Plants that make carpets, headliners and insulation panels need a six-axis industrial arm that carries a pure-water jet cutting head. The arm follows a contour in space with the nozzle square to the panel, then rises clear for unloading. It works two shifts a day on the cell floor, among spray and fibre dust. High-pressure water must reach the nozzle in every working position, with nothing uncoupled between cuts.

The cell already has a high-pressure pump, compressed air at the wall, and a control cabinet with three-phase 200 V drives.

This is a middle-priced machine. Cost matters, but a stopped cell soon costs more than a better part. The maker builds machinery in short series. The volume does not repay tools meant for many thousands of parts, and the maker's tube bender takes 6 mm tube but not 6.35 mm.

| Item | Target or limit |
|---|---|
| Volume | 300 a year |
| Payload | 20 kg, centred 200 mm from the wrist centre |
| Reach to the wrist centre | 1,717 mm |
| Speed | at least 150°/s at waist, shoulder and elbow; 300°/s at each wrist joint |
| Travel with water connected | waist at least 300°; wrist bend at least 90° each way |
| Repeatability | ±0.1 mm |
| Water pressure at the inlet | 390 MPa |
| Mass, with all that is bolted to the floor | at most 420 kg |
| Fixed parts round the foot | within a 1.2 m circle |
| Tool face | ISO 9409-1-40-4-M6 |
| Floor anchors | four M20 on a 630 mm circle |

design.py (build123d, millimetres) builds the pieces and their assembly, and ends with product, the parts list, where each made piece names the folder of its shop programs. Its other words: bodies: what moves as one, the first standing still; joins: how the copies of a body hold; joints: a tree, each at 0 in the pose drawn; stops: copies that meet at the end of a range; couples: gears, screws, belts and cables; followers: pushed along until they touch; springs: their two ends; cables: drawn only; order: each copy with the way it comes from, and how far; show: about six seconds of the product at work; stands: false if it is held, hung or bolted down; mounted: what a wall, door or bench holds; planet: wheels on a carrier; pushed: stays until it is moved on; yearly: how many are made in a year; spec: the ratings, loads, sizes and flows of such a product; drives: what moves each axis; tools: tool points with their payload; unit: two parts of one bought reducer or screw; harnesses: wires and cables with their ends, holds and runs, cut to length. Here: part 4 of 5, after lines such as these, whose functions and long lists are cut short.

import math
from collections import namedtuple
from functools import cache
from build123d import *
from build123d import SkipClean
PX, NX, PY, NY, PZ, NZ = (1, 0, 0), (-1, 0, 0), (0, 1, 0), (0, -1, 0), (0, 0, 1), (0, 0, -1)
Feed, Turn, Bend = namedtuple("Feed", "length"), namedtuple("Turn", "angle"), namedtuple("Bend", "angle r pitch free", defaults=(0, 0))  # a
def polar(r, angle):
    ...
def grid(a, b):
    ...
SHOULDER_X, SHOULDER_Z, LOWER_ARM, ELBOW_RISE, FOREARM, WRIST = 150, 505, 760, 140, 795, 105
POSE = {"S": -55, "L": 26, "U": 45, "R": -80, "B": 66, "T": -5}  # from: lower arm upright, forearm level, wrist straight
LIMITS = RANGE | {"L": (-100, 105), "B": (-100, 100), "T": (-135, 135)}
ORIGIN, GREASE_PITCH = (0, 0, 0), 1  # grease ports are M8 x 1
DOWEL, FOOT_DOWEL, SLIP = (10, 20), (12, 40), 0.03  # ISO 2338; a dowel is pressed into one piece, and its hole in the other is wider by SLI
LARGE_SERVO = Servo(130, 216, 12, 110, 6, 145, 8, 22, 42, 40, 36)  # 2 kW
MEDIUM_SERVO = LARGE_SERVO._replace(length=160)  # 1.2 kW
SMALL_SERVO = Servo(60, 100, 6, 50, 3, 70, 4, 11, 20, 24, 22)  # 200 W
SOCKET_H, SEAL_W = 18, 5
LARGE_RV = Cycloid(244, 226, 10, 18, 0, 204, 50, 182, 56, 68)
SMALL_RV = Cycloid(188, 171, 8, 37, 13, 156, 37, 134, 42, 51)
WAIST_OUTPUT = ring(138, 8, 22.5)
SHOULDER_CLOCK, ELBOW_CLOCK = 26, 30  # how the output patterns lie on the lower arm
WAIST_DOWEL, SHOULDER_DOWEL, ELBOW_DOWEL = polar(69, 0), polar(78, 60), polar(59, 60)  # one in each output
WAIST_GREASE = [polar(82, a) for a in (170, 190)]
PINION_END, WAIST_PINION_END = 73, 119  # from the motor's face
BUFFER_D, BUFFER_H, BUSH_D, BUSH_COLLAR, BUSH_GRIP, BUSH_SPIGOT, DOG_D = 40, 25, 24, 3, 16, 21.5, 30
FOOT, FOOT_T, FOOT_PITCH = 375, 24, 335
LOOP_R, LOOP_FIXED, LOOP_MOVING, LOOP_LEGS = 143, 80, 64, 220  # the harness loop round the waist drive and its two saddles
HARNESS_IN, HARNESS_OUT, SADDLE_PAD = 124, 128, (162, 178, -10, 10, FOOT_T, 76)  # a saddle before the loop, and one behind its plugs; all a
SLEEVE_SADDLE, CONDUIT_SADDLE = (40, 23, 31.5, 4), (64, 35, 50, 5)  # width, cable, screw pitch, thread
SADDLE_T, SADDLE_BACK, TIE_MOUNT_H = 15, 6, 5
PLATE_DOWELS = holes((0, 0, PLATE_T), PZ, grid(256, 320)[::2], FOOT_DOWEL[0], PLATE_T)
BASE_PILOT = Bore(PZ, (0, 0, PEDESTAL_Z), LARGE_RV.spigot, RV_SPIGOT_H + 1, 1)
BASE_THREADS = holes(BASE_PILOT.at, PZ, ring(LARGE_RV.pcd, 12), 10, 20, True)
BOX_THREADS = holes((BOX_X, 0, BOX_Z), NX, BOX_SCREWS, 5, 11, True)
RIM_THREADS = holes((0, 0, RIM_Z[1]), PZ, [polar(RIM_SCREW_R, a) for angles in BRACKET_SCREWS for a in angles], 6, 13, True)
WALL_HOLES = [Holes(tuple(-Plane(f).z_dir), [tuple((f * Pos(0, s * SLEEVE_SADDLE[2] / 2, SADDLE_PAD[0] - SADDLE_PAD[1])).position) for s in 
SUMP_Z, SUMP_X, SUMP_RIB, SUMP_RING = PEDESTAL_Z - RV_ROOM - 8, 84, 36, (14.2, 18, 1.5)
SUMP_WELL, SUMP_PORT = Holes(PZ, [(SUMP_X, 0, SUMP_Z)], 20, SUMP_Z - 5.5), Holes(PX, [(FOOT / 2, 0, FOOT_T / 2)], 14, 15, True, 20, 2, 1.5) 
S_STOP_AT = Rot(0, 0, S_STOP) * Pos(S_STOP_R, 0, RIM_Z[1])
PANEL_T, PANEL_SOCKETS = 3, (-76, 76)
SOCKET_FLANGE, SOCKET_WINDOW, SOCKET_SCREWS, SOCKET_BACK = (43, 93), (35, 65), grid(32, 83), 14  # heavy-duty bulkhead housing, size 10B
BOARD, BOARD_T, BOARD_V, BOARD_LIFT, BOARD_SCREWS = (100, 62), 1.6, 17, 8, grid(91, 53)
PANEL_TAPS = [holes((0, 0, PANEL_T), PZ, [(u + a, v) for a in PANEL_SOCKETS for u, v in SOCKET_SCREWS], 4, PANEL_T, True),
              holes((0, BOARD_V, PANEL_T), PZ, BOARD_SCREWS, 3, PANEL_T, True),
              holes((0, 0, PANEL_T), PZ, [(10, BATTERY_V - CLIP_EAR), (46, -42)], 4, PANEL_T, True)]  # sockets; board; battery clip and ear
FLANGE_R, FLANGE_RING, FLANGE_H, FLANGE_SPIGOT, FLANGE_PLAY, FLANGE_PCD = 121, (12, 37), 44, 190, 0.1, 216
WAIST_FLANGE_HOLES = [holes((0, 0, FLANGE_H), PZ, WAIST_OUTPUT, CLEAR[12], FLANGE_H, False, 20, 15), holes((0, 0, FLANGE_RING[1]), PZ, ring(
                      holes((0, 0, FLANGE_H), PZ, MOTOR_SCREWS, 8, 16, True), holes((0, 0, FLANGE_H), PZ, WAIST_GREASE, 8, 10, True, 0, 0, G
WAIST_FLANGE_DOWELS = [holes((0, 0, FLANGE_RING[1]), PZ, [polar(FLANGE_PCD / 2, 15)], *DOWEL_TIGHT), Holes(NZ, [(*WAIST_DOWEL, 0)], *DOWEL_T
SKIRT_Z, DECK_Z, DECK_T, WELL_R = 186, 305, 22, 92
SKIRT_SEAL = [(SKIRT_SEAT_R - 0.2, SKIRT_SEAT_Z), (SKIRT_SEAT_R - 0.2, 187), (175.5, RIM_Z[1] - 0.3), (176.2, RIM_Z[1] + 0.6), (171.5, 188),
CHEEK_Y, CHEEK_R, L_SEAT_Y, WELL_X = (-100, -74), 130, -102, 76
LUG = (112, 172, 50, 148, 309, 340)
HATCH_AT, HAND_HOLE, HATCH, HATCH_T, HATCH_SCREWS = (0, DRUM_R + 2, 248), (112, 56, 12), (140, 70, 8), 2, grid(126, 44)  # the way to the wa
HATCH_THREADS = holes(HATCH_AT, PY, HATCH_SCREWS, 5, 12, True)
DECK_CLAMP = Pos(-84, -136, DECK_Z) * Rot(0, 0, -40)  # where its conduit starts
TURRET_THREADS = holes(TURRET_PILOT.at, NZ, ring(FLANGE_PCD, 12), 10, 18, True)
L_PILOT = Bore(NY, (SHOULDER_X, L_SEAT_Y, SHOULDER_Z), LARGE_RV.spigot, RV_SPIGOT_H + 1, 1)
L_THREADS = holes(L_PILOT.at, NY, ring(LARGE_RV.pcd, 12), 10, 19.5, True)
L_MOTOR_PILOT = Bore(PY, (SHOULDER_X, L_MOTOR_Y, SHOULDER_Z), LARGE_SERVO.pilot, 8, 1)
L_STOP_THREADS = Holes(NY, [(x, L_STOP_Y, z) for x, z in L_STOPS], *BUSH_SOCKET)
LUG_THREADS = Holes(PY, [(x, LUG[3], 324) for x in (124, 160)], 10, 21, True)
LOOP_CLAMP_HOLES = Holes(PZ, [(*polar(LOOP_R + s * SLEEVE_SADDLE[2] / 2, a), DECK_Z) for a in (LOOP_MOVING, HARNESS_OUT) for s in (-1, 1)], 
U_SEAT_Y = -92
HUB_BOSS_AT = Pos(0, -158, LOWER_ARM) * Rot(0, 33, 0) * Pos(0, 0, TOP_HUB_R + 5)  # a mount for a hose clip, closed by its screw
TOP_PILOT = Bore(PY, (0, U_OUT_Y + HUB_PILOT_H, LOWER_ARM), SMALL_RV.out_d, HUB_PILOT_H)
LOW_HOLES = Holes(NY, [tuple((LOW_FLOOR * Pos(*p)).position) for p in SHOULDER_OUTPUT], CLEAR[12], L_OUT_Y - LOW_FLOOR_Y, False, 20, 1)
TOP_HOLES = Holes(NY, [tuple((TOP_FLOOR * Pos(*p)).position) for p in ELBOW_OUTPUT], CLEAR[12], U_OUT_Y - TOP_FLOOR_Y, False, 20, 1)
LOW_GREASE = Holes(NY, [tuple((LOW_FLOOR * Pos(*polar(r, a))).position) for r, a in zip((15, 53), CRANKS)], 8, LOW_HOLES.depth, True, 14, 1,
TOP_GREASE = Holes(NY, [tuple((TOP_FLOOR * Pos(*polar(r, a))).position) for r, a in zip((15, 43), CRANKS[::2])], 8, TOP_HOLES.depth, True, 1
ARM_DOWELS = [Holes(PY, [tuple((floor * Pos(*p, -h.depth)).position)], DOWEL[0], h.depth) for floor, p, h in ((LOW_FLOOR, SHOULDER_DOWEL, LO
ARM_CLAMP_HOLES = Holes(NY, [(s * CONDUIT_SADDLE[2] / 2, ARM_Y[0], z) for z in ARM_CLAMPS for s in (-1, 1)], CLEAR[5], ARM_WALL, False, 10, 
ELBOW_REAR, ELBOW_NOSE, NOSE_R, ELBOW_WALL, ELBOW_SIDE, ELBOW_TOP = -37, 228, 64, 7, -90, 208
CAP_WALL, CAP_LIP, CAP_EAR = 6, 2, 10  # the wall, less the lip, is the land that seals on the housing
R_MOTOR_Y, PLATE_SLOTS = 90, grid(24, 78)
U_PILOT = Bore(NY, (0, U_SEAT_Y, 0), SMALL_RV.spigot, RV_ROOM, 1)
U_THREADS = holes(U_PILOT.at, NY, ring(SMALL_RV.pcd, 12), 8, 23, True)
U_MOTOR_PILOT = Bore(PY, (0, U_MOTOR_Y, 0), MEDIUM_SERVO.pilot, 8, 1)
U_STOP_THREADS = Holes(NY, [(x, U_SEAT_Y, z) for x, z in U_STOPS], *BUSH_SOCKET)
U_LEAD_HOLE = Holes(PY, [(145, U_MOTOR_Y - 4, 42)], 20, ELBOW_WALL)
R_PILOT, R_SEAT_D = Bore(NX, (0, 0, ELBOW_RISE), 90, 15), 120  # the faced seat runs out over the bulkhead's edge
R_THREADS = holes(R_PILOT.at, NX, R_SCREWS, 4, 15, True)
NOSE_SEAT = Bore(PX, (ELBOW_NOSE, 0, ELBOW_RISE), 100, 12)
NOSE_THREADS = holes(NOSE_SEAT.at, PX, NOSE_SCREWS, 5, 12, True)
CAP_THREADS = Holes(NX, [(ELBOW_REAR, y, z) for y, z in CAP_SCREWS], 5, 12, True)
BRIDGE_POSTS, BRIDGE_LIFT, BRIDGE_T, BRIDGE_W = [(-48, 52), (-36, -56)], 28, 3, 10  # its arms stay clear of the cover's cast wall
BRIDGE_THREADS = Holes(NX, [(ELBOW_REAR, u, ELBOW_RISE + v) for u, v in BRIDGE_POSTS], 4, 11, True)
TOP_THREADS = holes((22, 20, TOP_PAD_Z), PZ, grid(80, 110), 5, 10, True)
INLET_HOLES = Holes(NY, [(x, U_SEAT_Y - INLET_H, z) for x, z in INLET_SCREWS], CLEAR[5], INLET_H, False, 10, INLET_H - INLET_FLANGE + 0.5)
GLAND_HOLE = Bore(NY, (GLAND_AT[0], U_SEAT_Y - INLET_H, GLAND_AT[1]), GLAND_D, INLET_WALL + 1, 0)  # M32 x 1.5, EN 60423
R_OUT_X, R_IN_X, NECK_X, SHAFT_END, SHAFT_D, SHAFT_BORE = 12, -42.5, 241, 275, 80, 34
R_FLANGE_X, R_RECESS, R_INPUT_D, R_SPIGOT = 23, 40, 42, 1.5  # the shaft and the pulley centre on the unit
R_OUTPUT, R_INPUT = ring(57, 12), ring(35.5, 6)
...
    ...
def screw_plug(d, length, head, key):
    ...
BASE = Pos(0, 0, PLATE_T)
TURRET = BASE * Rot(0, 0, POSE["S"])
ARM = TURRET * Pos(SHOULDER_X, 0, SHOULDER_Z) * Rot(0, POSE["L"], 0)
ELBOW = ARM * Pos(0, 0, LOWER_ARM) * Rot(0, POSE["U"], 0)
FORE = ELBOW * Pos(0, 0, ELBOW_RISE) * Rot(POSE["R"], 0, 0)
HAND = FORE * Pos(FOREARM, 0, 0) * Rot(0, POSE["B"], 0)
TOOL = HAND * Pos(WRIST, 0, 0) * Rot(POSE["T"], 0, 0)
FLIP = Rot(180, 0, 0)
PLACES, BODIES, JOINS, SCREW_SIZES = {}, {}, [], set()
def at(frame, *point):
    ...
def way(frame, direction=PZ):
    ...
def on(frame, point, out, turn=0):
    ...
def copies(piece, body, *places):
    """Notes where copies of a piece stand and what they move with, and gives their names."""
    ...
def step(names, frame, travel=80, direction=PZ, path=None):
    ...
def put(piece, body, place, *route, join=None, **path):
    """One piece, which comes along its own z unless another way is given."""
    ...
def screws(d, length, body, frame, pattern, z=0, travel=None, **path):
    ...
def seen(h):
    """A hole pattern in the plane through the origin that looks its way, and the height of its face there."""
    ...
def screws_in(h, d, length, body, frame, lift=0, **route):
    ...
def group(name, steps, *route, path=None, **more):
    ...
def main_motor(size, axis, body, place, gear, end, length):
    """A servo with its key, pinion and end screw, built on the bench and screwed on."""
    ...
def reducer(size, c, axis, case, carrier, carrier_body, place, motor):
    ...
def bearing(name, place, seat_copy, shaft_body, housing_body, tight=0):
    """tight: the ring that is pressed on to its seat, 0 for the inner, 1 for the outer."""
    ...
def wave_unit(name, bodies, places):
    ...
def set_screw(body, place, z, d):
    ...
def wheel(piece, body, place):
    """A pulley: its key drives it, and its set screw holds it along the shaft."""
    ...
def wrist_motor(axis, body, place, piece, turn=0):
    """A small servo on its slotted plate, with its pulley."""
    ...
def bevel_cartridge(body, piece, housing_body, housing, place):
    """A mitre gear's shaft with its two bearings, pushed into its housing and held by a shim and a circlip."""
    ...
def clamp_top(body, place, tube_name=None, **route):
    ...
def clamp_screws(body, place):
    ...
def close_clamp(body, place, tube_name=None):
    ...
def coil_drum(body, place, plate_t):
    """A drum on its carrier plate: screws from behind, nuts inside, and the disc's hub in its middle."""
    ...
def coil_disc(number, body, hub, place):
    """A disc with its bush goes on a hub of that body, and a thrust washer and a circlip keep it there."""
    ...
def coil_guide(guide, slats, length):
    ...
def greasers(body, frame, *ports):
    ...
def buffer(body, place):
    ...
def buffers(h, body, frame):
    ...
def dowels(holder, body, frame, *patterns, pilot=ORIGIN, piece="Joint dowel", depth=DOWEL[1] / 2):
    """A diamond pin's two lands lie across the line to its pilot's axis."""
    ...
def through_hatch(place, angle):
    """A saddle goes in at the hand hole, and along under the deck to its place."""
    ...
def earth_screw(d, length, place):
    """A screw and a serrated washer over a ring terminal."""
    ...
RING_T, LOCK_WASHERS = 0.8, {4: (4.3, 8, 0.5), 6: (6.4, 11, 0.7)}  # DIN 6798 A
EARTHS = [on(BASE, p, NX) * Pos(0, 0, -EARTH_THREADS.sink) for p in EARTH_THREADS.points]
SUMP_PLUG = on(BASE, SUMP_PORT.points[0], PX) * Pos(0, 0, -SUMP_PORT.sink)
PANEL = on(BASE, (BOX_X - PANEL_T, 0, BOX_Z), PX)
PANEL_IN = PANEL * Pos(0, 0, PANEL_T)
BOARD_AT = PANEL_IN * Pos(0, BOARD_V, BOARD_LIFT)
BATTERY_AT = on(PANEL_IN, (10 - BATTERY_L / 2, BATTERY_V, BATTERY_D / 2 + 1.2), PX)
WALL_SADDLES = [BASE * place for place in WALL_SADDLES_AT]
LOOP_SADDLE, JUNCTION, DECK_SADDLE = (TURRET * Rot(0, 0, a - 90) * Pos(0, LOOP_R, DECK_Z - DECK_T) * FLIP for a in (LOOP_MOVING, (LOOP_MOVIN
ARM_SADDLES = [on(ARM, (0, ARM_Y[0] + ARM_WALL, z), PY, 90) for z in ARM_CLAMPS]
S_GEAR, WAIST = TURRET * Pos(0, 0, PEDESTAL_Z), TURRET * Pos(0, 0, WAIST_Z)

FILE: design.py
L_GEAR, U_GEAR = on(ARM, (0, L_SEAT_Y, 0), NY, SHOULDER_CLOCK), on(ARM, (0, U_SEAT_Y, LOWER_ARM), NY, ELBOW_CLOCK)
S_CASE, L_CASE, U_CASE = on(BASE, BASE_PILOT.at, PZ), on(TURRET, L_PILOT.at, NY), on(ELBOW, U_PILOT.at, NY)
MOTORS = {"S": on(WAIST, (0, 0, FLANGE_H), NZ, -90), "L": on(TURRET, L_MOTOR_PILOT.at, NY, 180), "U": on(ELBOW, U_MOTOR_PILOT.at, NY),
          "R": on(ELBOW, (ELBOW_REAR, R_MOTOR_Y, ELBOW_RISE), NX, 90), "B": on(FORE, (B_MOTOR_X, FORE_Y, 0), PY, 180), "T": on(FORE, (T_MOTOR_X, -FORE_Y, 0), NY, 180)}
R_CASE, ROLL, NOSE = on(ELBOW, R_PILOT.at, PX), on(FORE, ORIGIN, PX), on(ELBOW, NOSE_SEAT.at, PX)
R_WHEEL, BRIDGE = on(ELBOW, (ELBOW_REAR - PULLEY_Z, 0, ELBOW_RISE), NX), R_CASE * Pos(0, 0, ELBOW_REAR - BRIDGE_LIFT - BRIDGE_T)
GLAND, U_GROMMET = on(ELBOW, GLAND_HOLE.at, NY), on(ELBOW, U_LEAD_HOLE.points[0], PY)
NECK_GROMMET = on(FORE, (SHAFT_END + BULKHEAD_T, 0, 0), PX)
B_CASE, B_OUT, FORK_SIDE = on(FORE, (FOREARM, FORE_Y, 0), NY), on(HAND, (0, FORE_Y, 0), NY), on(FORE, (FOREARM, 0, 0), NY)
CROSS_SHAFT, T_SHAFT = on(HAND, ORIGIN, NY, 180 / MITRE_TEETH + 54), on(HAND, ORIGIN, PX, 180)
T_CASE, T_OUT, TOOL_FACE = on(HAND, T_PILOT.at, PX), on(TOOL, (SNOUT_X - WRIST, 0, 0), PX), on(TOOL, ORIGIN, PX)
FORE_CLAMP = FORE * Pos(FORE_CLAMP_X, FORE_CLAMP_Y, RISER[5] + SPLINT_T) * Rot(0, 0, 90)
SHOULDER_DISC = on(ARM, (0, SHOULDER_DRUM_AT.position.Y + DISC_Z + DISC_T, 0), NY)
ELBOW_DISC = on(ARM, (0, ELBOW_DRUM_AT.position.Y + DISC_Z, LOWER_ARM), PY)
DISC_CLAMPS = [SHOULDER_DISC * DISC_CLAMP_AT, ELBOW_DISC * DISC_CLAMP_AT * Pos(0, 0, -DISC_T) * FLIP]
NOZZLE = TOOL * Pos(NOZZLE_X, 0, 0)
AIR_ELBOW = on(NOZZLE, (0, 0, VALVE_Z[0]), NZ, 160)
TIE_MOUNTS = [on(ELBOW, (62, ELBOW_SIDE + ELBOW_WALL, 145), PY),
              *[on(FORE, (T_MOTOR_X, -15, s * (FORE_H - FORE_WALL)), out) for s, out in ((-1, PZ), (1, NZ))], on(FORE, (752, -FORE_Y - GASKET_GAP - COVER_H, -10), NY, 70)]


# ---- The way of the water line. Each length starts in a seat, along x of its frame.
def sight(start, moves, point):
    """A point as it is seen from the end of the moves, and the turn that brings the next bend round to it."""
    aim = Vector(at((start * tube_end(moves)).inverse(), *point))
    return aim, Turn(math.degrees(math.atan2(aim.Z, aim.Y)))


def led(start, moves, ahead, *corners, r=TUBE_BEND):
    """The moves and a lead after them, which goes straight ahead, then round the corners, and ends at the last."""
    for corner in corners:
        aim, turn = sight(start, moves, corner)
        leg = aim - Vector(ahead, 0)
        angle = leg.get_angle(Vector(PX))
        setback = r * math.tan(math.radians(angle / 2))
        moves, ahead = moves + [Feed(ahead - setback), turn, Bend(angle, r)], leg.length - setback
    return moves + [Feed(ahead)]


def led_into(start, ahead, coil, run_up):
    """A lead from a seat to where a coil begins; the coil's frame has x along the tube and y toward its axis."""
    moves = led(start, [], ahead, at(coil, -run_up, 0), at(coil))
    return moves + [sight(start, moves, at(coil, 0, COIL_R))[1]]


def splice(angle, longer=0):
    """From a coil out to the seat of a small coupling that lies at a tangent to it, one angle further round."""
    half = (COIL_R - TUBE_BEND) * math.tan(math.radians(angle / 2))
    return [Feed(half), Bend(angle, TUBE_BEND), Feed(half + longer - SMALL_UNION[0] / 2 + SEAT_DEPTH)]


def wound(axis, sense, *bends):
    """A coil that lies free in the middle of its axis's travel; sense: 1 if that axis winds it tighter."""
    further = sense * (sum(LIMITS[axis]) / 2 - POSE[axis]) / sum(b.angle for b in bends)
    return [b._replace(free=further * b.angle) for b in bends]


def rising(angle, r, rise):
    return Bend(angle, r, 360 * rise / angle)


def coupled(start, moves, size=SMALL_UNION):
    """Where the coupling on a tube's end stands, and where the next tube starts."""
    end = start * tube_end(moves)
    return end * Pos(-SEAT_DEPTH, 0), end * Pos(size[0] - 2 * SEAT_DEPTH, 0)


TEE_IN, TEE_OUT = (Rot(0, 0, a) * Pos(TEE[0] / 2 - SEAT_DEPTH, 0, TEE[2] / 2) for a in (0, -90))
FEED_AT = BASE * feed_path()[0] * Pos(-SEAT_DEPTH, 0)
FEED_TUBE = [Feed(FEED_STRAIGHT + SEAT_DEPTH), Bend(FEED_BENDS[0], FEED_R), Feed(FEED_STRAIGHT), Bend(FEED_BENDS[1], FEED_R), Feed(FEED_STRAIGHT + SEAT_DEPTH)]
COUPLING, WAIST_COIL_AT = coupled(FEED_AT, FEED_TUBE, UNION)
WAIST_COIL = led(WAIST_COIL_AT, [Feed(WAIST_LEAD[0]), Bend(WAIST_LEAD[1], TUBE_BEND), *wound("S", 1, *[rising(angle, WAIST_COIL_R, rise) for angle, rise in WAIST_TURNS])], WAIST_TAIL,
                 at(TURRET * CARRIER_CLAMP_AT, CARRIER_CLAMP_Z - WAIST_TAIL_Z, 0, CLAMP[2]), at(TURRET * CARRIER_TEE_AT * TEE_IN))
# The tube from the shoulder's coil to the elbow's lies parallel to the lower arm, so that it swings with it and keeps its length.
SHOULDER_COIL_AT = TURRET * CARRIER_TEE_AT * TEE_OUT * FLIP
RISER_SEAT = DISC_CLAMPS[1] * Pos((SPLINT_PITCH + SMALL_UNION[0]) / 2 - SEAT_DEPTH, 0, CLAMP[2])
SHOULDER_COIL = led(SHOULDER_COIL_AT, [Feed(SHOULDER_X - CARRIER_TEE_X - TEE_IN.position.X), *wound("L", -1, rising(360 * SHOULDER_TURNS + 90 - POSE["L"], COIL_R, -COIL_RISE))], RISER_JOG[0],
                    at(ELBOW_DISC, COIL_R, LOWER_ARM - RISER_JOG[1], -CLAMP[2]), at(RISER_SEAT))
RISER_UNION, ELBOW_COIL_AT = coupled(RISER_SEAT * Rot(0, 0, 180), [])
ELBOW_WRAP = 360 * ELBOW_TURNS + ELBOW_COIL_END - POSE["U"]
ELBOW_COIL = led(ELBOW_COIL_AT, [Feed(DISC_CLAMP + (SPLINT_PITCH - SMALL_UNION[0]) / 2 + SEAT_DEPTH), *wound("U", -1, rising(ELBOW_WRAP, COIL_R, COIL_RISE))], 190,
                 at(ELBOW * ELBOW_TEE_AT * TEE_IN, 62, 0), at(ELBOW * ELBOW_TEE_AT * TEE_IN))
FOREARM_COIL_AT, FORE_WRAP = ELBOW * ELBOW_TEE_AT * TEE_OUT, 360 * FORE_TURNS - SPLICES[0]
FORE_FIRST_TURN = on(FORE, (FORE_CLAMP_X - FORE_PITCH * FORE_WRAP / 360, 0, COIL_R), NX)
FOREARM_COIL = led_into(FOREARM_COIL_AT, 70, FORE_FIRST_TURN, 40) + wound("R", -1, Bend(FORE_WRAP, COIL_R, -FORE_PITCH)) + splice(SPLICES[0], FORE_UNION_Y)
TOP_UNION, MIDDLE_COIL_AT = coupled(FOREARM_COIL_AT, FOREARM_COIL)
MIDDLE_COIL = splice(SPLICES[1], -FORE_UNION_Y)[::-1] + [Bend(360 * MIDDLE_TURNS + SIDE_UNION - sum(SPLICES[1:]), COIL_R, -FORE_PITCH)] + splice(SPLICES[2])
WRIST_UNION, WRIST_COIL_AT = coupled(MIDDLE_COIL_AT, MIDDLE_COIL)
FAN, VALVE_SEAT = Turn(-POSE["B"] / WRIST_FAN), TOOL * VALVE_AT * Pos(-VALVE_INLET, 0, VALVE_INLET_Z + SEAT_DEPTH)
WRIST_TURNS = [Bend(900 - SIDE_UNION - SPLICES[2], COIL_R, -WRIST_PITCHES[0]), *[FAN, Bend(360, COIL_R, -WRIST_PITCHES[1])] * (WRIST_FAN - 1), FAN, Bend(WRIST_TAIL, COIL_R, -WRIST_PITCHES[2])]
WRIST_COIL = led(WRIST_COIL_AT, splice(SPLICES[2], WRIST_SHIFT)[::-1] + WRIST_TURNS, 62, at(VALVE_SEAT, -69, -34, -150), at(VALVE_SEAT, 0, 0, -95), at(VALVE_SEAT), r=BOW_R)
RISER_CLAMP, MIDDLE_CLAMP = DISC_CLAMPS[1] * Pos(SPLINT_PITCH, 0, 2 * CLAMP[2]) * FLIP, FORE_CLAMP * Pos(SPLINT_PITCH, 0)

# Screws are class 12.9 and go in with threadlocker, which also seals those that pass a wall.
# The seats of motors and reducers, the connector plate, the hatch and the elbow's covers take liquid gasket; so do the waist flange's counterbores and the harness in the deck seal.
# The cycloidal reducers and the wrist's gear room are filled through their nipples before their plugs go in; the waist's is flushed down through its spur gears until clean grease comes out at the foot.
# The strain wave units of R and B come sealed and greased for life; that of T shares the gear room's grease.
ORDER = [
    # base and waist drive
    put("Mounting plate", "base", Location()), *dowels("Mounting plate-1", "base", Location(), PLATE_DOWELS, piece="Foot dowel", depth=FOOT_DOWEL[1] - FOOT_T - 2),
    put("Base", "base", BASE), put("Sump ring", "base", SUMP_PLUG), put("Sump plug", "base", SUMP_PLUG * Pos(0, 0, SUMP_RING[2])),
    *[put("Washer", "base", BASE * Pos(*p, FOOT_T), path=[(0, 0, 5), (p[0] / 2, p[1] / 2, 0)]) for p in grid(FOOT_PITCH, FOOT_PITCH)],
    *[screws(16, 50, "base", BASE, [p], FOOT_T + 3, path=[(0, 0, 60), (p[0] / 2, p[1] / 2, 0)]) for p in grid(FOOT_PITCH, FOOT_PITCH)],
    *buffer("waist stop", BASE * S_STOP_AT), put("Stop keeper", "waist stop", BASE * S_STOP_AT, 80, PX), screws(8, 50, "waist stop", BASE * S_STOP_AT, [(0, 0)], BUSH_GRIP),
    *[s for place in EARTHS for s in earth_screw(6, 12, place)],
    step(reducer("Large", LARGE_RV, "S", ("base", S_CASE), "Waist reducer carrier", "turret", S_GEAR, MOTORS["S"]), BASE),
    screws_in(BASE_THREADS, 10, 35, "base", BASE, LARGE_RV.flange), put("Cable guide", "base", BASE),
    # the waist's harness is laid in the open channel, and its saddles are closed over it
    *[s for place, h in zip(WALL_SADDLES, WALL_HOLES) for s in (put("Harness saddle", "base", place, 200, NY), screws(4, 25, "base", place * FLIP, seen(saddle_threads(SLEEVE_SADDLE))[0], h.depth))],
    # the water line's feed, and the waist coil in its guides
    step(copies("Bracket spacer", "base", *[BASE * Pos(*p) for p in RIM_THREADS.points]), BASE),
    *[s for name, (h, _) in zip(("Waist", "Coupling", "Guide"), BRACKET_HOLES) for s in (put(name + " bracket", "base", BASE), screws_in(h, 6, 60, "base", BASE))],
    put("Tube clamp", "base", BASE * FEED_CLAMP_AT), put("Tube clamp", "base", BASE * COUPLING_CLAMP_AT),
    *group("feed", [put("Feed tube", "base", FEED_AT), put("Water elbow", "base", BASE * INLET_TEE_AT, 40, NX), put("Water coupling", "base", COUPLING, 40, PX)], BASE),
    screws(5, 35, "base", BASE * INLET_TEE_AT, TEE_SCREWS, TEE[2]), *close_clamp("base", BASE * FEED_CLAMP_AT, "Feed tube-1"),
    put("Waist coil", "turret", WAIST_COIL_AT, path=[(26, 0, 0), (0, 0, 150)]), *close_clamp("base", BASE * COUPLING_CLAMP_AT),
    *[s for guide, (slats, length) in zip(GUIDES_AT, GUIDE_STACKS) for s in coil_guide(guide, slats, length)],

    # the turret is lowered over the loop, whose end is taken up through the hand hole
    *group("turret", [put("Turret", "turret", TURRET), put("Skirt seal", "turret", TURRET, 30, NZ, join=("Turret-1", "press")), put("Deck seal", "turret", TURRET * Pos(0, 0, DECK_Z), 30, join=("Turret-1", "glue")),
                      *group("waist flange", [put("Waist flange", "turret", WAIST), *dowels("Waist flange-1", "turret", WAIST, *WAIST_FLANGE_DOWELS)], WAIST, 120, NZ),
                      screws_in(TURRET_THREADS, 10, 40, "turret", TURRET, 25, travel=120)], BASE, 160),
    through_hatch(LOOP_SADDLE, LOOP_MOVING), screws(4, 30, "turret", TURRET, seen(LOOP_CLAMP_HOLES)[0][:2], DECK_Z),
    screws_in(WAIST_FLANGE_HOLES[0], 12, 45, "turret", WAIST, travel=420),
    *greasers("turret", WAIST, WAIST_FLANGE_HOLES[3]),
    *main_motor("Medium", "S", "turret", MOTORS["S"], "Waist pinion", WAIST_PINION_END, 90),
    # shoulder and lower arm
    step(reducer("Large", LARGE_RV, "L", ("turret", L_CASE), "Shoulder reducer carrier", "lower arm", L_GEAR, MOTORS["L"]), L_CASE, 120),
    screws_in(L_THREADS, 10, 35, "turret", TURRET, LARGE_RV.flange),
    *main_motor("Large", "L", "turret", MOTORS["L"], "Input pinion", PINION_END, 45),
    *buffers(L_STOP_THREADS, "turret", TURRET),
    *group("lower arm", [put("Lower arm", "lower arm", ARM), *greasers("lower arm", ARM, LOW_GREASE), *greasers("lower arm", ARM, TOP_GREASE),
                         *dowels("Lower arm-1", "lower arm", ARM, ARM_DOWELS[0]), *dowels("Lower arm-1", "lower arm", ARM, ARM_DOWELS[1], pilot=TOP_PILOT.at), screws(8, 12, "lower arm", ARM * HUB_BOSS_AT, [(0, 0)])], L_CASE),
    screws_in(LOW_HOLES, 12, 45, "lower arm", ARM),
    # elbow housing with its two drives
    *group("elbow", [
        put("Elbow housing", "elbow", ELBOW),
        put("Tie mount", "elbow", TIE_MOUNTS[0], join=("Elbow housing-1", "glue"), path=[(0, 0, 80), (-160, 0, 0)]),
        step(reducer("Small", SMALL_RV, "U", ("elbow", U_CASE), "Elbow reducer carrier", "lower arm", U_GEAR, MOTORS["U"]), U_CASE),
        screws_in(U_THREADS, 8, 45, "elbow", ELBOW, SMALL_RV.flange - SMALL_RV.sink),
        put("Grommet", "elbow", U_GROMMET, 200, join=("Elbow housing-1", "press")),
        *main_motor("Medium", "U", "elbow", MOTORS["U"], "Input pinion", PINION_END, 45),
        *buffers(U_STOP_THREADS, "elbow", ELBOW),
        *group("roll drive", [{"put": wave_unit("Roll", ("elbow", "forearm", "R input"), (R_CASE, ROLL, R_CASE))},
                              *group("roll shaft", [put("Roll shaft", "forearm", ROLL), put("Guide tube", "forearm", ROLL, 40, NZ, join=("Roll shaft-1", "snap"))], ROLL, 100),
                              screws(4, 16, "forearm", ROLL, R_OUTPUT, R_FLANGE_X, 290),
                              put("Hollow pulley", "R input", R_WHEEL), screws(3, 18, "R input", R_WHEEL, R_INPUT, PULLEY_W)], R_WHEEL, 340),
        screws_in(R_THREADS, 4, 20, "elbow", ELBOW, 9, travel=80),
        step(bearing("Nose bearing", NOSE * Pos(0, 0, -NOSE_SEAT.depth), "Roll shaft-1", "forearm", "elbow"), NOSE),
        put("Nose retainer", "elbow", NOSE), screws_in(NOSE_THREADS, 5, 20, "elbow", ELBOW, RETAINER_T),
        put("Nose seal", "elbow", NOSE * Pos(0, 0, 2), join=("Nose retainer-1", "press")),
        *wrist_motor("R", "elbow", MOTORS["R"], "Roll pulley", 90),
        {"put": copies("Roll belt", "elbow", R_WHEEL), "in_place": "wound"},  # the belts are endless, and each goes on together with its motor's pulley
        step(copies("Bridge spacer", "elbow", *[on(ELBOW, p, NX) for p in BRIDGE_THREADS.points]), R_WHEEL),
        put("Lead bridge", "elbow", BRIDGE, 40, NZ), screws_in(BRIDGE_THREADS, 4, 40, "elbow", ELBOW, BRIDGE_LIFT + BRIDGE_T),
        put("Grommet", "elbow", BRIDGE * FLIP, join=("Lead bridge-1", "press")),
        # the arm's harness is threaded through gland and inlet cover, its upper end is laid in the open housing, and the cover slides home along it
        *group("inlet", [put("Inlet cover", "elbow", ELBOW), put("Conduit gland", "elbow", GLAND)], GLAND), screws_in(INLET_HOLES, 5, 16, "elbow", ELBOW)], U_CASE, 60, NZ),
    screws_in(TOP_HOLES, 12, 30, "lower arm", ARM),
    # its lower end is drawn down the lower arm, through the deck seal and plugged at the hand hole; then its saddles and the hatch are closed
    *[put("Conduit saddle", "lower arm", place, path=[(s * 85, 0, 0), (0, 0, -90)]) for s, place in zip((1, -1), ARM_SADDLES)], screws_in(ARM_CLAMP_HOLES, 5, 16, "lower arm", ARM),
    put("Shelf saddle", "turret", TURRET * DECK_CLAMP), screws_in(saddle_holes(CONDUIT_SADDLE), 5, 50, "turret", TURRET * DECK_CLAMP),
    through_hatch(DECK_SADDLE, HARNESS_OUT), screws(4, 30, "turret", TURRET, seen(LOOP_CLAMP_HOLES)[0][2:], DECK_Z),
    put("Hatch", "turret", on(TURRET, HATCH_AT, PY), 30), screws_in(HATCH_THREADS, 5, 12, "turret", TURRET, HATCH_T),
    # forearm, then the wrist in its fork
    *group("forearm", [put("Forearm", "forearm", FORE), *dowels("Forearm-1", "forearm", FORE, NECK_DOWEL), put("Grommet", "forearm", NECK_GROMMET, 600, join=("Forearm-1", "press")),
                       *[put("Tie mount", "forearm", place, join=("Forearm-1", "glue"), path=[(0, 0, 40), (0, 120, 0)]) for place in TIE_MOUNTS[1:3]]], ROLL),
    step(copies("Neck washer", "forearm", *[ROLL * Pos(*p, SHAFT_END + BULKHEAD_T) for p in NECK_SCREWS]), ROLL, 600),  # each rides in on its screw
    screws(10, 40, "forearm", ROLL, NECK_SCREWS, SHAFT_END + BULKHEAD_T + NECK_WASHER[2], 600), put("Fork plug", "forearm", ROLL * Pos(0, 0, BAY[1]), 220, join=("Forearm-1", "press")),
    *group("wrist", [put("Wrist body", "wrist", HAND), *bevel_cartridge("T input", "Generator shaft", "wrist", "Wrist body-1", T_SHAFT), put("Mitre key", "T input", T_SHAFT * Pos(0, 0, GENERATOR_KEYS[1][1]), 20, NX),
                     step(bearing("Wrist bearing", FORK_SIDE * Pos(0, 0, HUB_Y - WRIST_BEARING.depth), "Wrist body-1", "forearm", "wrist", 1), FORK_SIDE),
                     put("Wrist seal", "wrist", FORK_SIDE * Pos(0, 0, HUB_Y - WRIST_SEAL[2]), join=("Wrist body-1", "press"))], FORE, 140, PX),
    step(wave_unit("Bend", ("forearm", "wrist", "B input"), (B_CASE, B_OUT, B_CASE)), B_CASE, 60, NZ),
    screws_in(FORK_THREADS[1], 4, 14, "forearm", FORE, FORK_FLANGE_T),
    screws(5, 14, "wrist", on(HAND, (0, B_OUT_Y - WRIST_WALL, 0), NY), B_OUTPUT, 0, 110),
    put("Mitre gear", "T input", T_SHAFT, path=[(0, 0, -16), (90, 0, 0)]), set_screw("T input", T_SHAFT, MITRE_SET, MITRE_BORE),
    *group("trunnion", [put("Trunnion", "forearm", FORK_SIDE), *bevel_cartridge("cross shaft", "Bevel shaft", "forearm", "Trunnion-1", CROSS_SHAFT),
                        put("Mitre gear", "cross shaft", CROSS_SHAFT, 30, NZ), set_screw("cross shaft", CROSS_SHAFT, MITRE_SET, MITRE_BORE)], FORK_SIDE),
    screws_in(FORK_THREADS[-1], 4, 14, "forearm", FORE, FORK_FLANGE_T),
    put("Flange reducer generator", "T input", T_SHAFT * Pos(0, 0, SNOUT_X)), put("End washer", "T input", T_SHAFT * Pos(0, 0, SNOUT_X + T_HUB)),
    screws(4, 10, "T input", T_SHAFT, [(0, 0)], SNOUT_X + T_HUB + END_WASHER[2]),
    step(wave_unit("Flange", ("wrist", "flange"), (T_CASE, T_OUT)), T_CASE),
    put("Wrist cap", "wrist", T_CASE), screws_in(WRIST_CAP_HOLES, 4, 40, "wrist", T_CASE),
    *group("tool flange", [put("Tool flange", "flange", TOOL_FACE), put("Dowel", "flange", TOOL_FACE * Pos(*TOOL_DOWEL[0], -7), join=("Tool flange-1", "press"))], TOOL_FACE),
    screws_in(TOOL_FLANGE_HOLES[0], 3, 14, "flange", TOOL_FACE),
    put("Flange seal", "wrist", T_CASE * Pos(0, 0, 28.5), join=("Wrist cap-1", "press")), *greasers("wrist", HAND, *WRIST_PORTS),
    *wheel("Wrist pulley", "B input", B_CASE * FLIP * Pos(0, 0, PULLEY_Z)), *wheel("Wrist pulley", "cross shaft", CROSS_SHAFT * Pos(0, 0, FORE_Y + PULLEY_Z)),
    *wrist_motor("B", "forearm", MOTORS["B"], "Motor pulley"), *wrist_motor("T", "forearm", MOTORS["T"], "Motor pulley"),
    *[{"put": copies(piece, "forearm", on(FORE, (FOREARM, s * (FORE_Y + PULLEY_Z), 0), SIDES[s], 180)), "in_place": "wound"} for piece, s in (("Bend belt", 1), ("Flange belt", -1))],
    # connector plate and covers
    *group("panel", [put("Connector plate", "base", PANEL), *[put("Base socket", "base", PANEL * Pos(u, 0) * FLIP) for u in PANEL_SOCKETS],
                     screws(4, 8, "base", PANEL * FLIP, seen(PANEL_TAPS[0])[0], 4),
                     step(copies("Board spacer", "base", *[PANEL * Pos(*p) for p in PANEL_TAPS[1].points]), PANEL), put("Battery board", "base", BOARD_AT), screws(3, 14, "base", BOARD_AT, BOARD_SCREWS, BOARD_T),
                     *group("battery", [put("Battery clip", "base", PANEL * Pos(*PANEL_TAPS[2].points[0])), put("Battery", "base", BATTERY_AT, join=("Battery clip-1", "clamp"))], PANEL),
                     screws(4, 8, "base", PANEL_IN, seen(PANEL_TAPS[2])[0][:1], 2.4), *earth_screw(4, 8, PANEL * Pos(*PANEL_TAPS[2].points[1]))], PANEL, 60, NZ),
    screws_in(BOX_THREADS, 5, 12, "base", BASE, PANEL_T),
    put("Elbow cover", "elbow", ELBOW, 120, NX), screws_in(CAP_THREADS, 5, 20, "elbow", ELBOW, CAP_EAR, travel=120),
    *[s for side, out in SIDES.items() for s in (put("Cover gasket", "forearm", on(FORE, (0, side * FORE_Y, 0), out)), put("Side cover", "forearm", on(FORE, (0, side * (FORE_Y + GASKET_GAP), 0), out)),
                                                 screws_in(COVER_THREADS[side], 4, 25, "forearm", FORE, GASKET_GAP + COVER_H - COVER_HOLES.sink))],
    # the coils of shoulder and elbow are clamped to their carriers on the bench; each carrier comes down along the tube that it joins
    *group("carrier", [put("Coil carrier", "turret", TURRET), put("Post block", "turret", TURRET, 30, PY), screws_in(POST_BLOCK_THREADS[0], 8, 25, "turret", TURRET, CARRIER_T),
                       *coil_drum("turret", TURRET * SHOULDER_DRUM_AT, CARRIER_T), put("Tube clamp", "turret", TURRET * CARRIER_CLAMP_AT), put("Tube clamp", "turret", TURRET * COIL_CLAMP_AT),
                       *group("shoulder line", [put("Shoulder coil", "turret", SHOULDER_COIL_AT), put("Water elbow", "turret", TURRET * CARRIER_TEE_AT, 40, PY),
                                                put("Line coupling", "lower arm", RISER_UNION, 40, PX)], TURRET, 200, PY),
                       screws(5, 35, "turret", TURRET * CARRIER_TEE_AT, TEE_SCREWS, TEE[2]), *close_clamp("turret", TURRET * COIL_CLAMP_AT, "Shoulder coil-1")], TURRET, path=[(0, 0, 360), (0, 200, 0)]),
    step(copies("Carrier spacer", "turret", *[on(TURRET, p, PY) for p in LUG_THREADS.points]), TURRET, path=[(0, 0, 40), (200, 0, 0)]),
    screws_in(LUG_THREADS, 10, 80, "turret", TURRET, CARRIER_Y + CARRIER_T - LUG[3]), *close_clamp("turret", TURRET * CARRIER_CLAMP_AT, "Waist coil-1"),
    *group("elbow carrier", [put("Elbow carrier", "elbow", ELBOW), *coil_drum("elbow", ELBOW * ELBOW_DRUM_AT, ELBOW_CARRIER_T), put("Tube clamp", "elbow", ELBOW * ELBOW_CLAMP_AT),
                             step(copies("Elbow coil", "elbow", ELBOW_COIL_AT), ELBOW, 260, PY), *close_clamp("elbow", ELBOW * ELBOW_CLAMP_AT, "Elbow coil-1")], ARM, path=[(0, 0, 26), (0, 260, 0)]),
    screws_in(ELBOW_CARRIER_THREADS, 8, 20, "elbow", ELBOW, ELBOW_CARRIER_T),
    put("Elbow plate", "elbow", ELBOW, 200, NY), screws_in(TOP_THREADS, 5, 12, "elbow", ELBOW, ELBOW_PLATE_T),
    put("Water elbow", "elbow", ELBOW * ELBOW_TEE_AT, 60, NX), screws(5, 35, "elbow", ELBOW * ELBOW_TEE_AT, TEE_SCREWS, TEE[2]),
    put("Air manifold", "elbow", ELBOW * AIR_BLOCK_FRAME), screws(5, 30, "elbow", ELBOW * AIR_BLOCK_FRAME, AIR_SCREWS, AIR_BLOCK[2]),
    # the discs, and their clamps on the tube beside the lower arm
    put("Tube clamp", "lower arm", DISC_CLAMPS[0], 80, NZ), *coil_disc(1, "turret", TURRET * SHOULDER_DRUM_AT, SHOULDER_DISC), *close_clamp("lower arm", DISC_CLAMPS[0]),
    put("Tube clamp", "lower arm", DISC_CLAMPS[1], 80, NZ), *coil_disc(2, "elbow", ELBOW * ELBOW_DRUM_AT, ELBOW_DISC), clamp_top("lower arm", DISC_CLAMPS[1]),
    put("Tube clamp", "lower arm", RISER_CLAMP, 80, NZ), put("Splint", "lower arm", DISC_CLAMPS[1] * Pos(0, 0, 2 * CLAMP[2]), 20),
    screws(5, 45, "lower arm", DISC_CLAMPS[1], CLAMP_SCREWS, 2 * CLAMP[2] + SPLINT_T), *close_clamp("lower arm", RISER_CLAMP),
    put("Post", "turret", TURRET, 40, PY), screws_in(POST_HOLES, 8, 45, "turret", TURRET),
    put("Post cap", "turret", TURRET * Pos(POST_X, POST_Y, POST_Z[1]), join=("Post-1", "press")),
    # the forearm's three lengths are coupled on the bench and go on over the wrist
    put("Coil riser", "forearm", FORE), screws_in(RISER_HOLES[0], 5, 30, "forearm", FORE), put("Tie mount", "forearm", TIE_MOUNTS[3], join=("Side cover-2", "glue")), put("Tube clamp", "elbow", ELBOW * PLATE_CLAMP_AT),
    *group("forearm line", [put("Forearm coil", "forearm", FOREARM_COIL_AT), put("Line coupling", "forearm", TOP_UNION, 40, PX), put("Middle coil", "forearm", MIDDLE_COIL_AT, path=[(26, 0, 0), (0, 0, -150)]),
                            put("Line coupling", "forearm", WRIST_UNION, 40, PX), put("Wrist coil", "forearm", WRIST_COIL_AT, path=[(26, 0, 0), (0, 0, -150)]),
                            *[s for place, name in ((FORE_CLAMP, "Forearm"), (MIDDLE_CLAMP, "Middle"))
                              for s in (put("Tube clamp", "forearm", place, path=[(0, 0, -90), (0, 500, 0)]), clamp_top("forearm", place, name + " coil-1"))],
                            put("Splint", "forearm", FORE_CLAMP * Pos(0, 0, -SPLINT_T), path=[(0, 0, -90), (0, 500, 0)]), clamp_screws("forearm", MIDDLE_CLAMP)],
           FORE, path=[(54, 0, 0), (0, -1, -3), (780, 0, 0)]),
    screws(5, 45, "forearm", FORE_CLAMP, CLAMP_SCREWS, 2 * CLAMP[2]), *close_clamp("elbow", ELBOW * PLATE_CLAMP_AT),
    # cutting head
    put("Head adapter", "flange", TOOL, 30, PX), screws_in(ADAPTER_HOLES, 6, 100, "flange", TOOL),
    put("Head bar", "flange", TOOL, 80, PX), screws_in(BAR_HOLES, 8, 30, "flange", TOOL),
    put("Head link", "flange", TOOL, 40, NY), screws_in(BAR_THREADS, 6, 20, "flange", TOOL, LINK_T),
    *group("nozzle", [put("Valve", "flange", TOOL * VALVE_AT), put("Nozzle tube", "flange", NOZZLE), put("Orifice", "flange", NOZZLE), put("Nozzle nut", "flange", NOZZLE), put("Air elbow", "flange", AIR_ELBOW)],
           TOOL, path=[(0, 0, 26), (160, 0, 0)]),
    put("Head clamp", "flange", TOOL, path=[(-10, 0, 0), (0, 80, 0)]), screws_in(CLAMP_SIDE_THREADS[-1], 6, 20, "flange", TOOL, LINK_T),
    put("Clamp cap", "flange", TOOL, 40, PX), screws_in(CLAMP_CAP_HOLES, 5, 30, "flange", TOOL),
    put("Tube clamp", "flange", TOOL * STAY_CLAMP_AT, 80, NZ), put("Head stay", "flange", TOOL, 60, PY), screws_in(CLAMP_SIDE_THREADS[1], 6, 20, "flange", TOOL, LINK_T),
    *close_clamp("flange", TOOL * STAY_CLAMP_AT),
]


# ---- Wiring
def end(copy, by, frame, point, out, **more):
    return {"on": copy, "by": by, "at": at(frame, *point), "out": way(frame, out), **{k: way(frame, v) if k in ("row", "exit") else v for k, v in more.items()}}


def hold(frame, point, along, by=None):
    return {**({"by": by} if by else {}), "at": at(frame, *point), "along": way(frame, tuple(Vector(along).normalized()))}


def tie(to, frame, point, along):
    return {"tie": to, **hold(frame, point, along)}


def via(frame, *points):
    return [at(frame, *p) for p in points]


def covered(cover, *stations):
    return {"via": list(stations), "cover": cover}


def motor_ends(axis, size, k, leaves):
    m, frame = {"Large": LARGE_SERVO, "Medium": MEDIUM_SERVO, "Small": SMALL_SERVO}[size], MOTORS[axis]
    power, encoder = servo_sockets(m)
    if axis == "R":
        return {name: end(f"Small servo encoder-{k}", "lead", frame, p, PX, row=PY, pitch=1.6) for name, p in (("power leads", power), ("encoder lead", encoder))}
    if m is SMALL_SERVO:
        return {axis + " power": end(f"Small servo encoder-{k}", "Micro-Fit 2x3", frame, power, PX, row=PY), axis + " encoder": end(f"Small servo encoder-{k}", "JST PHD 2x4", frame, encoder, PX, row=PY)}
    return {axis + " power": end(f"{size} servo brake-{k}", "M23 6", frame, power, PX, exit=leaves), axis + " encoder": end(f"{size} servo encoder-{k}", "M17 8", frame, encoder, PX, exit=leaves)}


def waist_loop():
    """A rolling U round the waist drive: along the floor, up in half a circle, and back under the deck."""
    low, high = FOOT_T + SLEEVE_SADDLE[1] / 2, DECK_Z - DECK_T - SLEEVE_SADDLE[1] / 2
    r, turn = (high - low) / 2, (LOOP_FIXED + LOOP_MOVING + POSE["S"] - LOOP_LEGS) / 2
    bow = [(turn - math.degrees(u / LOOP_R), low + r + v) for u, v in (polar(r, a) for a in range(-90, 91, 30))]
    return via(BASE, *[(*polar(LOOP_R, a), z) for a, z in [(turn + a, low) for a in (105, 70, 35)] + bow + [(turn + 35, high)]])


# size and number of the servo, the way its angled plugs' cables leave, its wire, the rated amps in a core
AXES = {"S": ("Medium", 1, NY, "2.5 mm2", 9.1), "L": ("Large", 1, PY, "1.5 mm2", 7.2), "U": ("Medium", 2, PZ, "2.5 mm2", 9.1),
        "R": ("Small", 1, None, "AWG22", 1.6), "B": ("Small", 2, None, "AWG22", 1.6), "T": ("Small", 3, None, "AWG22", 1.6)}
MOTOR_CORES = [("U", "red"), ("V", "white"), ("W", "blue"), ("PE", "green-yellow"), ("BRAKE+", "orange"), ("BRAKE-", "black")]
ENCODER_CORES = [("+5V", "red", 0.15), ("GND", "black", 0.15), ("VBAT", "orange", 0.001), ("GND", "grey", 0.001), ("{}_D+", "blue", 0.02), ("{}_D-", "white", 0.02), ("SCREEN", "green", 0)]  # the last is the screen's drain wire
ENCODER_LINK = ["+5V_IN", "GND"] + [net.format(axis) for axis in AXES for net, _, _ in ENCODER_CORES[4:6]] + ["SCREEN"] * 2
LINK_CONTACTS = [*range(1, len(ENCODER_LINK)), "PE"]
ENCODER_REAR, POWER_REAR = (PANEL * Pos(u, 0, SOCKET_BACK) for u in PANEL_SOCKETS)
CONTACTS = [(5 * (k % 6) - 12.5, 8 * (k // 6) - 24, 0) for k in range(42)]
SLEEVE_AT, CONDUIT_AT = (0, 0, SLEEVE_SADDLE[1] / 2), (0, 0, CONDUIT_SADDLE[1] / 2)
MANIFOLD = ELBOW * AIR_BLOCK_FRAME * Pos(0, AIR_PORT, 15)
HOSE = {"kind": "black PU hose", "d": 8, "from": "in", "to": "out"}


def contacts(k, frame, count):
    """A socket's contacts; PE is its earth contact, which makes first and breaks last."""
    return end(f"Base socket-{k}", "ferrule", frame, ORIGIN, PZ, pins={**{str(n + 1): at(frame, *p) for n, p in enumerate(CONTACTS[:count])}, "PE": at(frame, 0, 30, 0)})


def pins(plug, offset=0, numbers=(1, 2, 3, 4, 5, 6)):
    return [f"{plug}.{offset + n}" for n in numbers]


def motor_wires(axis, starts, finishes):
    """A motor's cores, as many as there are pins for."""
    *_, wire, amps = AXES[axis]
    return [[net if net == "PE" else f"{axis}_{net}", start, finish, f"{wire if n < 4 else 'AWG24'} {colour} flex", amps if n < 3 else 0.7 * (n > 3)]
            for n, ((net, colour), start, finish) in enumerate(zip(MOTOR_CORES, starts, finishes))]


def encoder_cable(axis, start, first, finish, offset=0):
    return {"kind": "3x2x0.14 screened robot cable", "d": 3.8, "from": start, "to": finish,
            "cores": [[net.format(axis), str(first + n + 1), str(offset + n + 1), colour, amps] for n, (net, colour, amps) in enumerate(ENCODER_CORES)]}


def inline_plugs(out, mates, z, *plugs):
    """Plug pairs under the elbow cover, which free the roll motor, its belt and the forearm."""
    return {name: {"by": plug, "body": "elbow", "at": at(ELBOW, x, 0, z), "out": way(ELBOW, out), "row": way(ELBOW, PZ), "fitted_in_place": True, "mates": f"{mates}.{name}"} for (name, plug), x in zip(plugs, (-84, -99))}


WRIST_PLUGS = (182, ("wrist power", "Micro-Fit 2x6"), ("wrist encoders", "Nano-Fit 2x7"))
ROLL_PLUGS = (98, ("R power", "Micro-Fit 2x3"), ("R encoder", "Nano-Fit 2x4"))


M23_PINS = (1, 2, 4, 3, 5, 6)  # the M23 power insert, 5 + PE: its third place is the leading earth contact, which is bonded to the shell
# Five plug pairs behind the turret's hatch free the waist's loop: name, housing, how far under the deck, and its leads' length
WAIST_PLUGS = [("SLU encoders", "Micro-Fit 2x11", 9, 75), ("RBT encoders", "Micro-Fit 2x11", 18, 75), ("SU motors", "Mega-Fit 2x4", 29, 75), ("L motor", "Mega-Fit 2x4", 42, 80), ("light cores", "Micro-Fit 2x12", 53, 90)]

# axis; its pins in the power socket, in the waist's plugs, and at the far end. L has its phases and earth twice.
MOTOR_LINES = [("S", pins("power"), pins("SU motors")[:4] + pins("light cores"), pins("S power", 0, M23_PINS)),
               ("L", pins("power", 6), pins("L motor")[:4] + pins("light cores", 2), pins("L power", 0, M23_PINS)),
               ("L", pins("power", 36), pins("L motor", 4)[:4], pins("L power", 0, M23_PINS)),
               ("U", pins("power", 12), pins("SU motors", 4)[:4] + pins("light cores", 4), pins("U power", 0, M23_PINS)),
               ("R", pins("power", 18), pins("light cores", 6), pins("R power")),
               ("B", pins("power", 24), pins("light cores", 12), pins("wrist power")),
               ("T", pins("power", 30), pins("light cores", 18), pins("wrist power", 6))]
ENCODER_LINES = {axis: (axes + " encoders", k * len(ENCODER_CORES)) for axes in ("SLU", "RBT") for k, axis in enumerate(axes)}


def waist_plugs(out, mates):
    return {name: {"by": plug, "body": "turret", "at": at(JUNCTION, 0, 0, z), "out": way(JUNCTION, out), "row": way(JUNCTION, PY), "keyed": "marked with its axes", "mates": f"{mates}.{name}", "after": "Harness saddle-4"}
            for name, plug, z, _ in WAIST_PLUGS}


def saddled(copy, frame, point, along):
    """A saddle is closed after the harness is laid."""
    return hold(frame, point, along, copy) | {"after": copy}


def servo_plugs(axes):
    return {name: {**plug, "fitted_in_place": True} for axis in axes for name, plug in motor_ends(axis, *AXES[axis][:3]).items()}


def mount_tie(k, r):
    return tie(f"Tie mount-{k + 1}", TIE_MOUNTS[k], (0, 0, TIE_MOUNT_H + r), PX)


HARNESSES = [
    {"name": "Waist", "after": "Cable guide-1",  # it wears: unplugged at the hatch, with its saddles loosened from outside, it is drawn out through the connector box and draws the new one in
     "ends": {"power": contacts(2, POWER_REAR, 40), "plate": end("Connector plate-1", "ring M4", PANEL, PANEL_TAPS[2].points[1], PY, row=PZ),
              **{name: end("Base-1", "ring M6", place, ORIGIN, NY, row=PZ) for name, place in zip(("earth", "bond"), EARTHS)},
              **{axis + " board": {"board": "Battery board-1", "ref": f"J{k + 1}", "keyed": "marked with its axis"} for k, axis in enumerate(AXES)}, **waist_plugs(PX, "Arm")},
     "holds": {"box": hold(BASE, (-200, 30, 62), PX), "entry": saddled("Harness saddle-1", WALL_SADDLES[0], SLEEVE_AT, NX), "wall": saddled("Harness saddle-2", WALL_SADDLES[1], SLEEVE_AT, NX),
               "loop": saddled("Harness saddle-3", LOOP_SADDLE, SLEEVE_AT, NX)},
     "runs": [covered("sleeve", "power", 145, "box"), ["plate", 150, "box"], ["earth", 120, "box"], ["bond", 115, "box"], *[[axis + " board", 150, "box"] for axis in AXES],
              covered("sleeve", "box", 165, *via(BASE, (-135, 62, 54)), "entry", 116, "wall", 905, *waist_loop(), "loop"), *[["loop", lead, name] for name, *_, lead in WAIST_PLUGS]],
     "wires": [*[w for axis, socket, waist, _ in MOTOR_LINES for w in motor_wires(axis, socket, waist)],
               *[["PE", *ends, "2.5 mm2 green-yellow flex", 0] for ends in (("power.PE", "earth.1"), ("bond.1", "plate.1"))]],
     "cables": [encoder_cable(axis, axis + " board", 0, *ENCODER_LINES[axis]) for axis in AXES]},
    {"name": "Arm", "after": "Grommet-2",  # the shells of U's two plugs go on after their wired inserts have passed gland and lead hole
     "ends": {**waist_plugs(NX, "Waist"), **servo_plugs("SLU"), **inline_plugs(NY, "Wrist", *WRIST_PLUGS), **inline_plugs(NY, "Roll leads", *ROLL_PLUGS)},
     "holds": {"deck": saddled("Harness saddle-4", DECK_SADDLE, SLEEVE_AT, NX), "turret": hold(TURRET, (-141, 12, 318), (-0.2, -1, 0.8)), "motors": hold(TURRET, (-130, 50, 440), PY),
               "shelf": saddled("Shelf saddle-1", TURRET * DECK_CLAMP, CONDUIT_AT, PX), "arm low": saddled("Conduit saddle-1", ARM_SADDLES[0], CONDUIT_AT, NX),
               "arm high": saddled("Conduit saddle-2", ARM_SADDLES[1], CONDUIT_AT, NX),
               "gland": hold(GLAND, (0, 0, 9), NZ, "Conduit gland-1"), "elbow": hold(GLAND, (0, 0, -34), NZ), "U grommet": hold(U_GROMMET, (0, 0, -3.5), PZ, "Grommet-1"),
               "wall tie": mount_tie(0, 6.4), "rear": hold(ELBOW, (-48, -68, 143), (-1, 0.1, 0))},
     "runs": [*[[name, lead, "deck"] for name, *_, lead in WAIST_PLUGS], covered("sleeve", "deck", 132, "turret", 190, *via(TURRET, (-140, -85, 336)), "shelf"),
              covered("sleeve", "turret", 225, *via(TURRET, (-135, -45, 390)), "motors"),
              covered("sleeve", "motors", 165, "S power"), ["motors", 140, "S encoder"], covered("sleeve", "motors", 215, "L power"), ["motors", 265, "L encoder"],
              covered("conduit 26", "shelf", 530, *via(TURRET, (0, -208, 350), (65, -235, 425), (125, -245, 510)), "arm low", 291, "arm high",
                      620, *via(ARM, (0, -245, 520), (20, -310, 590), (60, -370, 660), (110, -320, 700), (132, -220, 708)), "gland"),
              ["gland", 43.5, "elbow"], ["elbow", 85, "U grommet"], covered("sleeve", "U grommet", 115, "U power"), ["U grommet", 165, *via(ELBOW, (112, 50, 30)), "U encoder"],
              covered("braid", "elbow", 138, *via(ELBOW, (116, -58, 108)), "wall tie", 111, "rear"), ["rear", 86, "wrist power"], ["rear", 98, "wrist encoders"], ["rear", 88, "R power"], ["rear", 100, "R encoder"]],
     "wires": [w for axis, _, waist, far in MOTOR_LINES for w in motor_wires(axis, waist, far)],
     "cables": [*[encoder_cable(axis, *ENCODER_LINES[axis], axis + " encoder") for axis in "SLUR"],
                *[encoder_cable(axis, *ENCODER_LINES[axis], "wrist encoders", k * len(ENCODER_CORES)) for k, axis in enumerate("BT")]]},
    {"name": "Roll leads", "after": "@R motor",  # this motor comes with flying leads, which follow it in and out
     "ends": {**motor_ends("R", *AXES["R"][:3]), **inline_plugs(PY, "Arm", *ROLL_PLUGS)},
     "holds": {"motor": hold(ELBOW, (12, 74, 88), (-1, -0.4, 0)), "rear": hold(ELBOW, (-52, 48, 97), NX)},
     "runs": [["power leads", 63, "motor"], ["encoder lead", 57, "motor"], covered("braid", "motor", 74, "rear"), ["rear", 55, "R power"], ["rear", 75, "R encoder"]],
     "wires": motor_wires("R", pins("power leads"), pins("R power")), "cables": [encoder_cable("R", "encoder lead", 0, "R encoder")]},
    {"name": "Wrist", "after": "Flange belt-1",
     "ends": {**inline_plugs(PY, "Arm", *WRIST_PLUGS), **servo_plugs("BT")},
     "holds": {"rear": hold(ELBOW, (-104, 50, 160), NZ), "bridge": hold(BRIDGE, (0, 0, 3.5), PZ, "Grommet-2"), "neck": hold(NECK_GROMMET, (0, 0, -3.5), PZ, "Grommet-3"),
               "bay": hold(FORE, (405, 10, 0), PX), "low tie": mount_tie(1, 2.4), "high tie": mount_tie(2, 2.2)},
     "runs": [["wrist power", 58, "rear"], ["wrist encoders", 50, "rear"], covered("braid", "rear", 92, *via(ELBOW, (-104, 25, 138)), "bridge"), ["bridge", 381, "neck", 114, "bay"],
              ["bay", 75, "T power"], ["bay", 80, "T encoder"], ["bay", 120, "low tie", 90, "B power"], ["bay", 120, "high tie", 95, "B encoder"]],
     "wires": [*motor_wires("B", pins("wrist power"), pins("B power")), *motor_wires("T", pins("wrist power", 6), pins("T power"))],
     "cables": [encoder_cable("B", "wrist encoders", 0, "B encoder"), encoder_cable("T", "wrist encoders", len(ENCODER_CORES), "T encoder")]},
    {"name": "Encoder link", "after": "Battery board-1",
     "ends": {"socket": contacts(1, ENCODER_REAR, len(ENCODER_LINK) - 1), "board": {"board": "Battery board-1", "ref": "J7"}},
     "runs": [covered("sleeve", "socket", 80, "board")],  # its pairs are twisted inside the sleeve
     "wires": [[net, f"socket.{contact}", f"board.{n + 1}", f"AWG22 {('red', 'black')[n]}" if n < 2 else "AWG22 green" if net == "SCREEN" else f"AWG26 {('blue', 'white')[n % 2]}", 0.9 if n < 2 else 0.02]
               for n, (net, contact) in enumerate(zip(ENCODER_LINK, LINK_CONTACTS))]},
    {"name": "Battery lead", "after": "@battery",
     "ends": {"cell": end("Battery-1", "lead", BATTERY_AT, ORIGIN, NZ, row=PX, pitch=2), "board": {"board": "Battery board-1", "ref": "J8"}},
     "runs": [["cell", 55, "board"]],
     "wires": [["BAT_A", "cell.1", "board.1", "AWG24 red", 0.001], ["GND", "cell.2", "board.2", "AWG24 black", 0.001]]},
    {"name": "Valve air",  # the hose is tied along the coil's turns
     "ends": {"in": end("Air manifold-1", "fitting", MANIFOLD, (28, 0, 0), PX), "out": end("Air elbow-1", "fitting", AIR_ELBOW, (22, 0, AIR_ELBOW_H), PX)},
     "holds": {"coil": tie("Forearm coil-1", FORE, (FORE_CLAMP_X - FORE_PITCH * (2 - SPLICES[0] / 360), 0, COIL_R + 7.2), (0.3, -1, 0)),
               "cover": tie("Tie mount-4", TIE_MOUNTS[3], (0, 0, TIE_MOUNT_H + 4.2), PX)},
     "runs": [["in", 1750, *via(ELBOW, (90, -12, 235), (200, -95, 190)),
               *via(FORE, (255, -5, -125), (329, -115, -55), (305, -135, 35), (300, -20, 125), (300, 128, 10), (390, 30, -135), (476, 30, -150), (510, 130, -30)), "coil",
               500, *via(FORE, (515, -95, 95), (560, -135, 10), (590, -115, -60), (650, -95, -120), (705, -85, -110)), "cover",
               1000, *via(FORE, (830, -95, 60)), *via(TOOL, (-80, -10, 135), (-40, 130, 70), (10, 150, -60), (70, 50, -150), (150, -30, -125)), "out"]],
     "cables": [HOSE]},
]


def station(body, frame, point, heading=None):
    return [body, at(frame, *point)] + ([way(frame, tuple(Vector(heading).normalized()))] if heading else [])


def hose_spiral(frame, r=45, turns=10, pitch=9):
    """The turns of a self-retracting hose, which end at the frame's origin, along its x."""
    for k in range(-4 * turns, 1):
        yield station("base", frame * tube_end([Bend(90 * k, r, pitch)]), ORIGIN, (2 * math.pi * r, 0, pitch))


# The air supply from the cell's wall, 3.5 m long
CABLES = [{"d": 8, "finish": "black rubber", "through": [*hose_spiral(on(BASE, (-330, -500, 1180), NZ)), station("base", BASE, (19, -510, 1186), (1, 0, 0.3)),
                                                         station("elbow", ELBOW, (-60, -75, 205), (-0.2, 1, 0.6)), station("elbow", MANIFOLD, (-28, 0, 0), PX)]}]
# Each coil is a torsion spring from its seat on one link to its seat on the next.
SPRINGS = [{"copy": f"{name} coil-1", "from": [first, at(start)], "to": [last, at(start * tube_end(moves))]} for name, first, last, start, moves in (
    ("Waist", "base", "turret", WAIST_COIL_AT, WAIST_COIL), ("Shoulder", "turret", "lower arm", SHOULDER_COIL_AT, SHOULDER_COIL), ("Elbow", "lower arm", "elbow", ELBOW_COIL_AT, ELBOW_COIL),
    ("Forearm", "elbow", "forearm", FOREARM_COIL_AT, FOREARM_COIL), ("Wrist", "forearm", "flange", WRIST_COIL_AT, WRIST_COIL))]


def placed(name, piece):
    return [place * piece for place in PLACES[name]]


if __name__ == "__main__":
    assembly = Compound(children=[
        *placed("Mounting plate", make_mounting_plate()),  # Mounting plate
        *placed("Foot dowel", dowel_pin(*FOOT_DOWEL)),  # Foot dowel
        *placed("Joint dowel", make_joint_dowel()),  # Joint dowel
        *placed("Base", make_base()),  # Base
        *placed("Sump ring", sleeve(*SUMP_RING)),  # Sump ring
        *placed("Sump plug", screw_plug(SUMP_PORT.d, 12, 19, 6)),  # Sump plug
        *placed("Washer", sleeve(17, 30, 3)),  # Washer
        *placed("Lock washer M4", sleeve(*LOCK_WASHERS[4])),  # Lock washer M4
        *placed("Lock washer M6", sleeve(*LOCK_WASHERS[6])),  # Lock washer M6
        *placed("Large reducer case", reducer_case(LARGE_RV)),  # Large reducer case
        *placed("Waist reducer carrier", reducer_carrier(LARGE_RV, WAIST_OUTPUT, WAIST_DOWEL, WAIST_GREASE)),  # Waist reducer carrier
        *placed("Large reducer bearing", reducer_bearing(LARGE_RV)),  # Large reducer bearing
        *placed("Large reducer seal", lip_seal(LARGE_RV.out_d, LARGE_RV.out_d + 12, SEAL_W)),  # Large reducer seal
        *placed("Large reducer disc", reducer_disc(LARGE_RV)),  # Large reducer disc
        *placed("Large reducer crank", reducer_crank(LARGE_RV)),  # Large reducer crank
        *placed("Cable guide", make_cable_guide()),  # Cable guide
        *placed("Turret", make_turret()),  # Turret
        *placed("Skirt seal", lathe_piece(SKIRT_SEAL)),  # Skirt seal
        *placed("Deck seal", make_deck_seal()),  # Deck seal
        *placed("Hatch", make_hatch()),  # Hatch
        *placed("Waist flange", make_waist_flange()),  # Waist flange
        *placed("Harness saddle", make_harness_saddle()),  # Harness saddle
        *placed("Shelf saddle", make_shelf_saddle()),  # Shelf saddle
        *placed("Grease nipple", make_grease_nipple()),  # Grease nipple
